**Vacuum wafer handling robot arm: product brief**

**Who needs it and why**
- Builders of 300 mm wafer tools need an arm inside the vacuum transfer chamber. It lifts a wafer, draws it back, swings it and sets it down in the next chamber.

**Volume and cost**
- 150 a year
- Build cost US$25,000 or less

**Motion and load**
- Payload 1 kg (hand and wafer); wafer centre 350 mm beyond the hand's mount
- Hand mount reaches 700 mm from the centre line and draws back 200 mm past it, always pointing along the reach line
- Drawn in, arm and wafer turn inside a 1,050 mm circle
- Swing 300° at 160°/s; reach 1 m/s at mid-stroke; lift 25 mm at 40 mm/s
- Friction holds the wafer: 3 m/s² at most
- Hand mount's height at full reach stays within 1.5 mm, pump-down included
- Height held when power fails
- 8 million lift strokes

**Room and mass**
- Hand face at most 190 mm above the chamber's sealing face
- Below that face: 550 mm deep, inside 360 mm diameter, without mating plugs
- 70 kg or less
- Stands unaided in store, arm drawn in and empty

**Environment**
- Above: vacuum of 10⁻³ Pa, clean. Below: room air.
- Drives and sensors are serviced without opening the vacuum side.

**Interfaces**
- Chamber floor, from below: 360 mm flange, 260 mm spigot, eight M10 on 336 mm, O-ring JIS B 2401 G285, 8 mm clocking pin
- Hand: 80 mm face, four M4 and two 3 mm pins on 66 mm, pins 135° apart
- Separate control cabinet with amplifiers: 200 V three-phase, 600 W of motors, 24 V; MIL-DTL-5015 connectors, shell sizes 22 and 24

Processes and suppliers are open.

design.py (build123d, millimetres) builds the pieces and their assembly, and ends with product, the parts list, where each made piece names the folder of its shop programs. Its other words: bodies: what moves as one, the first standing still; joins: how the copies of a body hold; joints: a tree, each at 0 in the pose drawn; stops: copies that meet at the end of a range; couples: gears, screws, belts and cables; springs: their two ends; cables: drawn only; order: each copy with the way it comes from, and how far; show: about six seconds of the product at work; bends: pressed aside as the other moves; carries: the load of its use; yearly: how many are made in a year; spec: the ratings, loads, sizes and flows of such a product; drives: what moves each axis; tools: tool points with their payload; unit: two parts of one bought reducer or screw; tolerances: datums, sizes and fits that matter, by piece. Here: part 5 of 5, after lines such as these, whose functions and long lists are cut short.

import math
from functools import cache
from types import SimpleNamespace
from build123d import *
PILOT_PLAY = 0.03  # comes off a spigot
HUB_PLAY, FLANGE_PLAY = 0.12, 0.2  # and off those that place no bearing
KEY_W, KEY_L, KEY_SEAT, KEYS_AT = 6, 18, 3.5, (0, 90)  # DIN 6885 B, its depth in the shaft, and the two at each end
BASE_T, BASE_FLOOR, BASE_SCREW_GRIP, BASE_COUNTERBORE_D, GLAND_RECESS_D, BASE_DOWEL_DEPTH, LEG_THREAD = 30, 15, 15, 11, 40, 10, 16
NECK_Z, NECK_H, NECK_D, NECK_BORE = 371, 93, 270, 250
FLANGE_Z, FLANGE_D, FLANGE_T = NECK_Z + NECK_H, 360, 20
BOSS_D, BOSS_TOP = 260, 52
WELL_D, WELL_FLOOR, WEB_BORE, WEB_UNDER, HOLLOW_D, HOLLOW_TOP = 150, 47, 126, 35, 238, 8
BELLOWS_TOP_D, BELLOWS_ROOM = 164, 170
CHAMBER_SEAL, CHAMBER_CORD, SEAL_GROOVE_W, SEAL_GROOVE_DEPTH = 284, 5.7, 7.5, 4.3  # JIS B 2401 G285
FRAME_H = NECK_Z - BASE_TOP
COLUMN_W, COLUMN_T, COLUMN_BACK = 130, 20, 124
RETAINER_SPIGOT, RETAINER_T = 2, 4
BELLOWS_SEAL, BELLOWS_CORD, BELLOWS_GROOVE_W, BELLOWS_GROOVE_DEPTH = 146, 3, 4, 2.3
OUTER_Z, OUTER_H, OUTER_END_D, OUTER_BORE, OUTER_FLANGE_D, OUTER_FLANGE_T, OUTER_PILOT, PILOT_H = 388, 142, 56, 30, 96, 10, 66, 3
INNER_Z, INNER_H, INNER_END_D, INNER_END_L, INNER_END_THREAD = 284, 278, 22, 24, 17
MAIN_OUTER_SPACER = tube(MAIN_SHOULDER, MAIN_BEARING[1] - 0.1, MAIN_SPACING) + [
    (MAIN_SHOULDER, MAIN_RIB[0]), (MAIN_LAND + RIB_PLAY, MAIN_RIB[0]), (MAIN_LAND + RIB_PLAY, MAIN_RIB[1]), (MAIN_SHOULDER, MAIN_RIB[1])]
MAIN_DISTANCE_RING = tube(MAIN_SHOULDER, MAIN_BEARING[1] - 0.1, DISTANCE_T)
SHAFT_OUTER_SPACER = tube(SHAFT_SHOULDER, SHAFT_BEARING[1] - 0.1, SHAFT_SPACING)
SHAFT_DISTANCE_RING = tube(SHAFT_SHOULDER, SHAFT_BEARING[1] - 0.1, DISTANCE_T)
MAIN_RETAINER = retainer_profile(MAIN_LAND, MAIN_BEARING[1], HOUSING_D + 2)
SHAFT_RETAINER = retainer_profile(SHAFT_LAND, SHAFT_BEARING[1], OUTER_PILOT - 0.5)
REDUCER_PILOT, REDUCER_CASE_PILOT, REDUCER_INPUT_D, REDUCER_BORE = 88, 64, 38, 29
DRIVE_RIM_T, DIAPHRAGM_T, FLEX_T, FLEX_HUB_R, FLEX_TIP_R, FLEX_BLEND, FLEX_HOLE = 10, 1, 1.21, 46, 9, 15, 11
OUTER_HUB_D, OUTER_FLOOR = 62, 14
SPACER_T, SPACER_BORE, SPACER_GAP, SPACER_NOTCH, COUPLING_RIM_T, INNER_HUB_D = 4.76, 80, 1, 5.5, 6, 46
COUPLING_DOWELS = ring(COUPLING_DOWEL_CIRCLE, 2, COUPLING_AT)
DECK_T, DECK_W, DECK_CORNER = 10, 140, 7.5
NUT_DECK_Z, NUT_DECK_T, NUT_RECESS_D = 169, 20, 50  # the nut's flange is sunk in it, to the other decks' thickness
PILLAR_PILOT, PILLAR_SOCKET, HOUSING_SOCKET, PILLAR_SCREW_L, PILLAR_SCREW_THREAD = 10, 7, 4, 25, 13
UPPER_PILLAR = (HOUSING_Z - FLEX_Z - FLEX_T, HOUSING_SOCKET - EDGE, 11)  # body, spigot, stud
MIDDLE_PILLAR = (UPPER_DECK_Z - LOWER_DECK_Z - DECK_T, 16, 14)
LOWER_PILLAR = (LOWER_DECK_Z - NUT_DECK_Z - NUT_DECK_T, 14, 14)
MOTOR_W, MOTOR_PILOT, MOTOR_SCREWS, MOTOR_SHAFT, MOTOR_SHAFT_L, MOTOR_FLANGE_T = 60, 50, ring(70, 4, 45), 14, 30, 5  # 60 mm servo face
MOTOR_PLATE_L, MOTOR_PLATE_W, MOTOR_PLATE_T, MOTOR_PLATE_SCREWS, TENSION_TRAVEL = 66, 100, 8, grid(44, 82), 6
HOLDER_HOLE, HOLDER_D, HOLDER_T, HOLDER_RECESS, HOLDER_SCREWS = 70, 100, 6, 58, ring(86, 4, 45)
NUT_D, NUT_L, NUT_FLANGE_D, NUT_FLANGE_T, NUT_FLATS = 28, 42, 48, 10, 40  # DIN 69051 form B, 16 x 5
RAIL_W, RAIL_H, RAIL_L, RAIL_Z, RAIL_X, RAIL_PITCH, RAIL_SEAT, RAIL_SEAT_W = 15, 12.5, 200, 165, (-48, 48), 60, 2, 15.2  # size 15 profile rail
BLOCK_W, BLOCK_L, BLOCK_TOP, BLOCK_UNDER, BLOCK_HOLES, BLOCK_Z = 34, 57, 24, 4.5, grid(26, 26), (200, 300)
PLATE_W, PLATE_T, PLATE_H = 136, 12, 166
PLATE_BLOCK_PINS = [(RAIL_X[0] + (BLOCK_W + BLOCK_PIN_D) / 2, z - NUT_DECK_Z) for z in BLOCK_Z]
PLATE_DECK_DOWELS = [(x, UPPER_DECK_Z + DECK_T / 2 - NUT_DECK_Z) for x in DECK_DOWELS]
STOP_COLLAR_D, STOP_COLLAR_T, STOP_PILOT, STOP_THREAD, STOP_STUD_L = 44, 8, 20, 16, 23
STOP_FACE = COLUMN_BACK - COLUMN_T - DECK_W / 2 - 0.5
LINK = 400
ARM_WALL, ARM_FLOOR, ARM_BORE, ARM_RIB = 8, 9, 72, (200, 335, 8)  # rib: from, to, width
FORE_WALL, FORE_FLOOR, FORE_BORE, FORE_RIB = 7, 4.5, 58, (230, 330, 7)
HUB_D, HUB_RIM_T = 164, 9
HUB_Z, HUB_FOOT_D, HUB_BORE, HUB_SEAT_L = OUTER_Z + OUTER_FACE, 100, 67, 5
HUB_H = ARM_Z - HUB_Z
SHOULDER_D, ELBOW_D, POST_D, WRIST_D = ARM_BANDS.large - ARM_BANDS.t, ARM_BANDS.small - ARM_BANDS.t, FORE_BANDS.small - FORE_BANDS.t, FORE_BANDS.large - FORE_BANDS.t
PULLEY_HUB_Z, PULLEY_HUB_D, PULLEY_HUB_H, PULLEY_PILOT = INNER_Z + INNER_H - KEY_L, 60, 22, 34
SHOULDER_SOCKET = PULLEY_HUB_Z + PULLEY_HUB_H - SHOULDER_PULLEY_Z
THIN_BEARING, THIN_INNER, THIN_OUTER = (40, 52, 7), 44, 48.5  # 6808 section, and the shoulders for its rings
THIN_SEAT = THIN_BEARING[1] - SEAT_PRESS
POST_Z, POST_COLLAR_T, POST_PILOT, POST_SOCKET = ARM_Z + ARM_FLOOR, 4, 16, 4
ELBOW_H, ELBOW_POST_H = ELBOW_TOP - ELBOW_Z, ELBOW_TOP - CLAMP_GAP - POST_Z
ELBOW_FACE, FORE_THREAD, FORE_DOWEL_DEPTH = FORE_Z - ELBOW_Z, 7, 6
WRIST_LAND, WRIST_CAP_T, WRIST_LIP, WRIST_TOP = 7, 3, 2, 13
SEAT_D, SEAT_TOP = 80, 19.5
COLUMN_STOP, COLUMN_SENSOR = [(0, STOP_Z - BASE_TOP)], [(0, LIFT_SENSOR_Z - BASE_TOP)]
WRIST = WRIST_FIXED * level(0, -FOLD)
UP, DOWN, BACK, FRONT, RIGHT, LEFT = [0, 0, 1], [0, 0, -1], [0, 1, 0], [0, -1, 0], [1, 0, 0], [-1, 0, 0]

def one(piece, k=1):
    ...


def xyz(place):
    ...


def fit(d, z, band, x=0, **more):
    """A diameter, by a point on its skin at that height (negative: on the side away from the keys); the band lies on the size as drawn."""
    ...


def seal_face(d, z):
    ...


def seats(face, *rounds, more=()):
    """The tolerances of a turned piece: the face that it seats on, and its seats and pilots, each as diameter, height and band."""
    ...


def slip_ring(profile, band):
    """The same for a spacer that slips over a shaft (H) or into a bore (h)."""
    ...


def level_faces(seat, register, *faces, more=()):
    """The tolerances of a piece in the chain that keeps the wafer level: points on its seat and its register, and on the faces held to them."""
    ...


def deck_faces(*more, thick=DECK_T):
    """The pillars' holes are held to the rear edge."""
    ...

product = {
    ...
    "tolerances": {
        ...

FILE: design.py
        **{name: slip_ring(profile, "h8") for name, profile in (("Main outer spacer", MAIN_OUTER_SPACER), ("Shaft outer spacer", SHAFT_OUTER_SPACER),
                                                                ("Main distance ring", MAIN_DISTANCE_RING), ("Shaft distance ring", SHAFT_DISTANCE_RING))},
        **{f"{size} seal retainer": seats((cap[1][0] - 4, -RETAINER_SPIGOT), (cap[1][0], -RETAINER_SPIGOT / 2, "h8"))
           for size, cap in (("Main", MAIN_RETAINER), ("Shaft", SHAFT_RETAINER))},
        "Outer drive flange": seats((REDUCER_PILOT + 4, 0), (REDUCER_PILOT, 3, "H7"), (OUTER_END_D, OUTER_FLOOR + 1, "H7")),
        "Output ring": seats((REDUCER_PILOT + 4, 0), (REDUCER_PILOT, 3, "H7"), more=[{"at": [*COUPLING_DOWELS[0], DRIVE_RIM_T / 2], "position": 0.03}]),
        "Inner drive flange": seats((REDUCER_PILOT + 4, 0), (-INNER_END_D, KEY_L / 2, "H7"), more=[{"at": [*p, COUPLING_RIM_T / 2], "position": 0.03} for p in COUPLING_DOWELS]),
        "Mounting flange": level_faces((0, FLANGE_D / 2 - 3, FLANGE_T), (0, BOSS_D / 2, FLANGE_T + 10), ((0, NECK_D / 2, 0), 0.03),
                                       more=[fit(BELLOWS_TOP_D, WEB_UNDER - 1, "H7"), fit(NECK_BORE - FLANGE_PLAY, -1, "h8"), seal_face(BELLOWS_SEAL + BELLOWS_CORD, WEB_UNDER),
                                             seal_face(CHAMBER_SEAL + SEAL_GROOVE_W, FLANGE_T - SEAL_GROOVE_DEPTH)]),
        "Neck": level_faces((0, NECK_D / 2, NECK_H), (0, NECK_BORE / 2, NECK_H - 2), ((0, NECK_D / 2, 0), 0.03), more=[fit(NECK_BORE, NECK_H - 2, "H8")]),
        "Rail column": level_faces((50, FRAME_H, 5), (RAIL_X[0], 25, COLUMN_T - RAIL_SEAT), ((RAIL_X[0] - RAIL_W / 2, 25, COLUMN_T - 1), 0.025),
                                   ((RAIL_X[1], 25, COLUMN_T - RAIL_SEAT), 0.025), more=[{"at": [*COLUMN_STOP[0], COLUMN_T / 2], "size": "H7"}]),
        "Lift stop pin": seats((STOP_COLLAR_D - 6, STOP_FACE), (STOP_PILOT - PILOT_PLAY, STOP_FACE + 5, "h7")),
        "Base plate": seats((HOLDER_D, 0), (HOLDER_HOLE, BASE_FLOOR / 2, "H9")),
        "Bearing holder": seats((HOLDER_D - 4, 0), (HOLDER_HOLE - FLANGE_PLAY, BASE_FLOOR / 2, "h9")),
        "Carriage plate": {"general": "ISO 2768-fH", "datums": [[RAIL_X[1], BLOCK_Z[0] - NUT_DECK_Z, 0], [PLATE_W / 2, PLATE_H / 2, PLATE_T / 2]],
                           "features": [{"at": [x, y, PLATE_T / 2], "position": 0.03} for x, y in PLATE_BLOCK_PINS + PLATE_DECK_DOWELS[:1]]
                           + [{"at": [0, DECK_T / 2, PLATE_T], "place": 0.02}]},
        "Spindle deck": deck_faces(), "Reducer deck": deck_faces(fit(REDUCER_CASE_PILOT, DECK_T / 2, "H7", position=0.03)),
        "Nut deck": deck_faces(fit(NUT_D, DECK_T / 2, "H7"), {"at": [NUT_FLATS / 2, 0, DECK_T], "place": 0.02}, thick=NUT_DECK_T),
        "Motor plate": seats((MOTOR_PILOT + 10, 0), (MOTOR_PILOT, MOTOR_PLATE_T / 2, "H7")),
        **{f"{name} pillar": level_faces((0, 6, 0), (0, PILLAR_PILOT / 2, 3), ((0, 6, length), 0.02),
                                         more=[fit(PILLAR_PILOT, 3, "H7"), fit(PILLAR_PILOT - PILOT_PLAY, length + 1.5, "h7", position=0.03)])
           for name, (length, *_) in (("Upper", UPPER_PILLAR), ("Middle", MIDDLE_PILLAR), ("Lower", LOWER_PILLAR))},
        "Shoulder hub": level_faces((0, HUB_FOOT_D / 2 - 2, 0), (0, OUTER_PILOT / 2, 2), ((0, HUB_D / 2 - 3, HUB_H), 0.02),
                                    more=[fit(OUTER_PILOT, 2, "H7"), fit(ARM_BORE - HUB_PLAY, HUB_H + 1, "h7")]),
        "Pulley hub": seats((PULLEY_HUB_D - 4, PULLEY_HUB_H), (-INNER_END_D, KEY_L / 2, "H7"), (PULLEY_PILOT - PILOT_PLAY, PULLEY_HUB_H + 1, "h7")),
        "Shoulder pulley": seats((PULLEY_HUB_D - 2, SHOULDER_SOCKET), (PULLEY_PILOT, SHOULDER_SOCKET + 2, "H7")),
        "Upper arm": level_faces((0, HUB_D / 2 - 3, 0), (0, ARM_BORE / 2, 2), ((LINK, THIN_INNER / 2 - 1, ARM_FLOOR), 0.05),
                                 more=[fit(ARM_BORE, 2, "H8"), fit(POST_PILOT, ARM_FLOOR - 2, "H8", LINK)]),
        "Forearm": level_faces((0, ELBOW_D / 2 - 1, 0), (0, FORE_BORE / 2, 2), ((LINK, THIN_INNER / 2 - 1, WRIST_LAND), 0.05), more=[fit(FORE_BORE, 2, "H8")]),
        "Wrist post": seats((THIN_INNER - 3, THIN_BEARING[2]), (THIN_BEARING[0], 3, "h6")),
        "Wrist pulley": seats((THIN_OUTER + 2, 0), (THIN_SEAT, 3, "JS6")),
        "Hand seat": seats((THIN_OUTER + 1.5, THIN_BEARING[2]), (THIN_SEAT - HUB_PLAY, THIN_BEARING[2] + 3, "h8")),
        "Elbow post": seats((THIN_INNER - 3, 0), (THIN_BEARING[0], POST_COLLAR_T + 3, "h6"), (POST_PILOT - PILOT_PLAY, -1, "h7"), (POST_PILOT, ELBOW_POST_H - 2, "H7")),
        "Post pulley": seats((POST_D - 4, 0), (POST_PILOT - PILOT_PLAY, -1, "h7")),
        "Elbow pulley": seats((ELBOW_D - 3, ELBOW_FACE), (THIN_SEAT, 3, "JS6"), (THIN_SEAT, ELBOW_H - 3, "JS6"), (FORE_BORE - PILOT_PLAY, ELBOW_FACE + 1, "h7")),
    },
    # At work it hangs by its flange under the chamber; it stands on its legs only in store, with the arm folded and empty
    "carries": [{"on": one("Hand seat"), "newtons": 10}],
    "spec": {
        "grams": 61000,
        "volts": 200, "watts": 600, "size": [None, FLANGE_D, 620],
        "mates": [["Mounting flange-1", "PCD 336"], ["Hand seat-1", "PCD 66"]],
        "loads": [{"on": "Seal housing-1", "newtons": 1560, "way": UP},  # the air's pressure on the bellows
                  {"on": "Hand seat-1", "newtons": 10, "way": DOWN, "at": xyz(WRIST * Pos(300, 0, SEAT_TOP))}],  # hand and wafer, overhung
    },
}
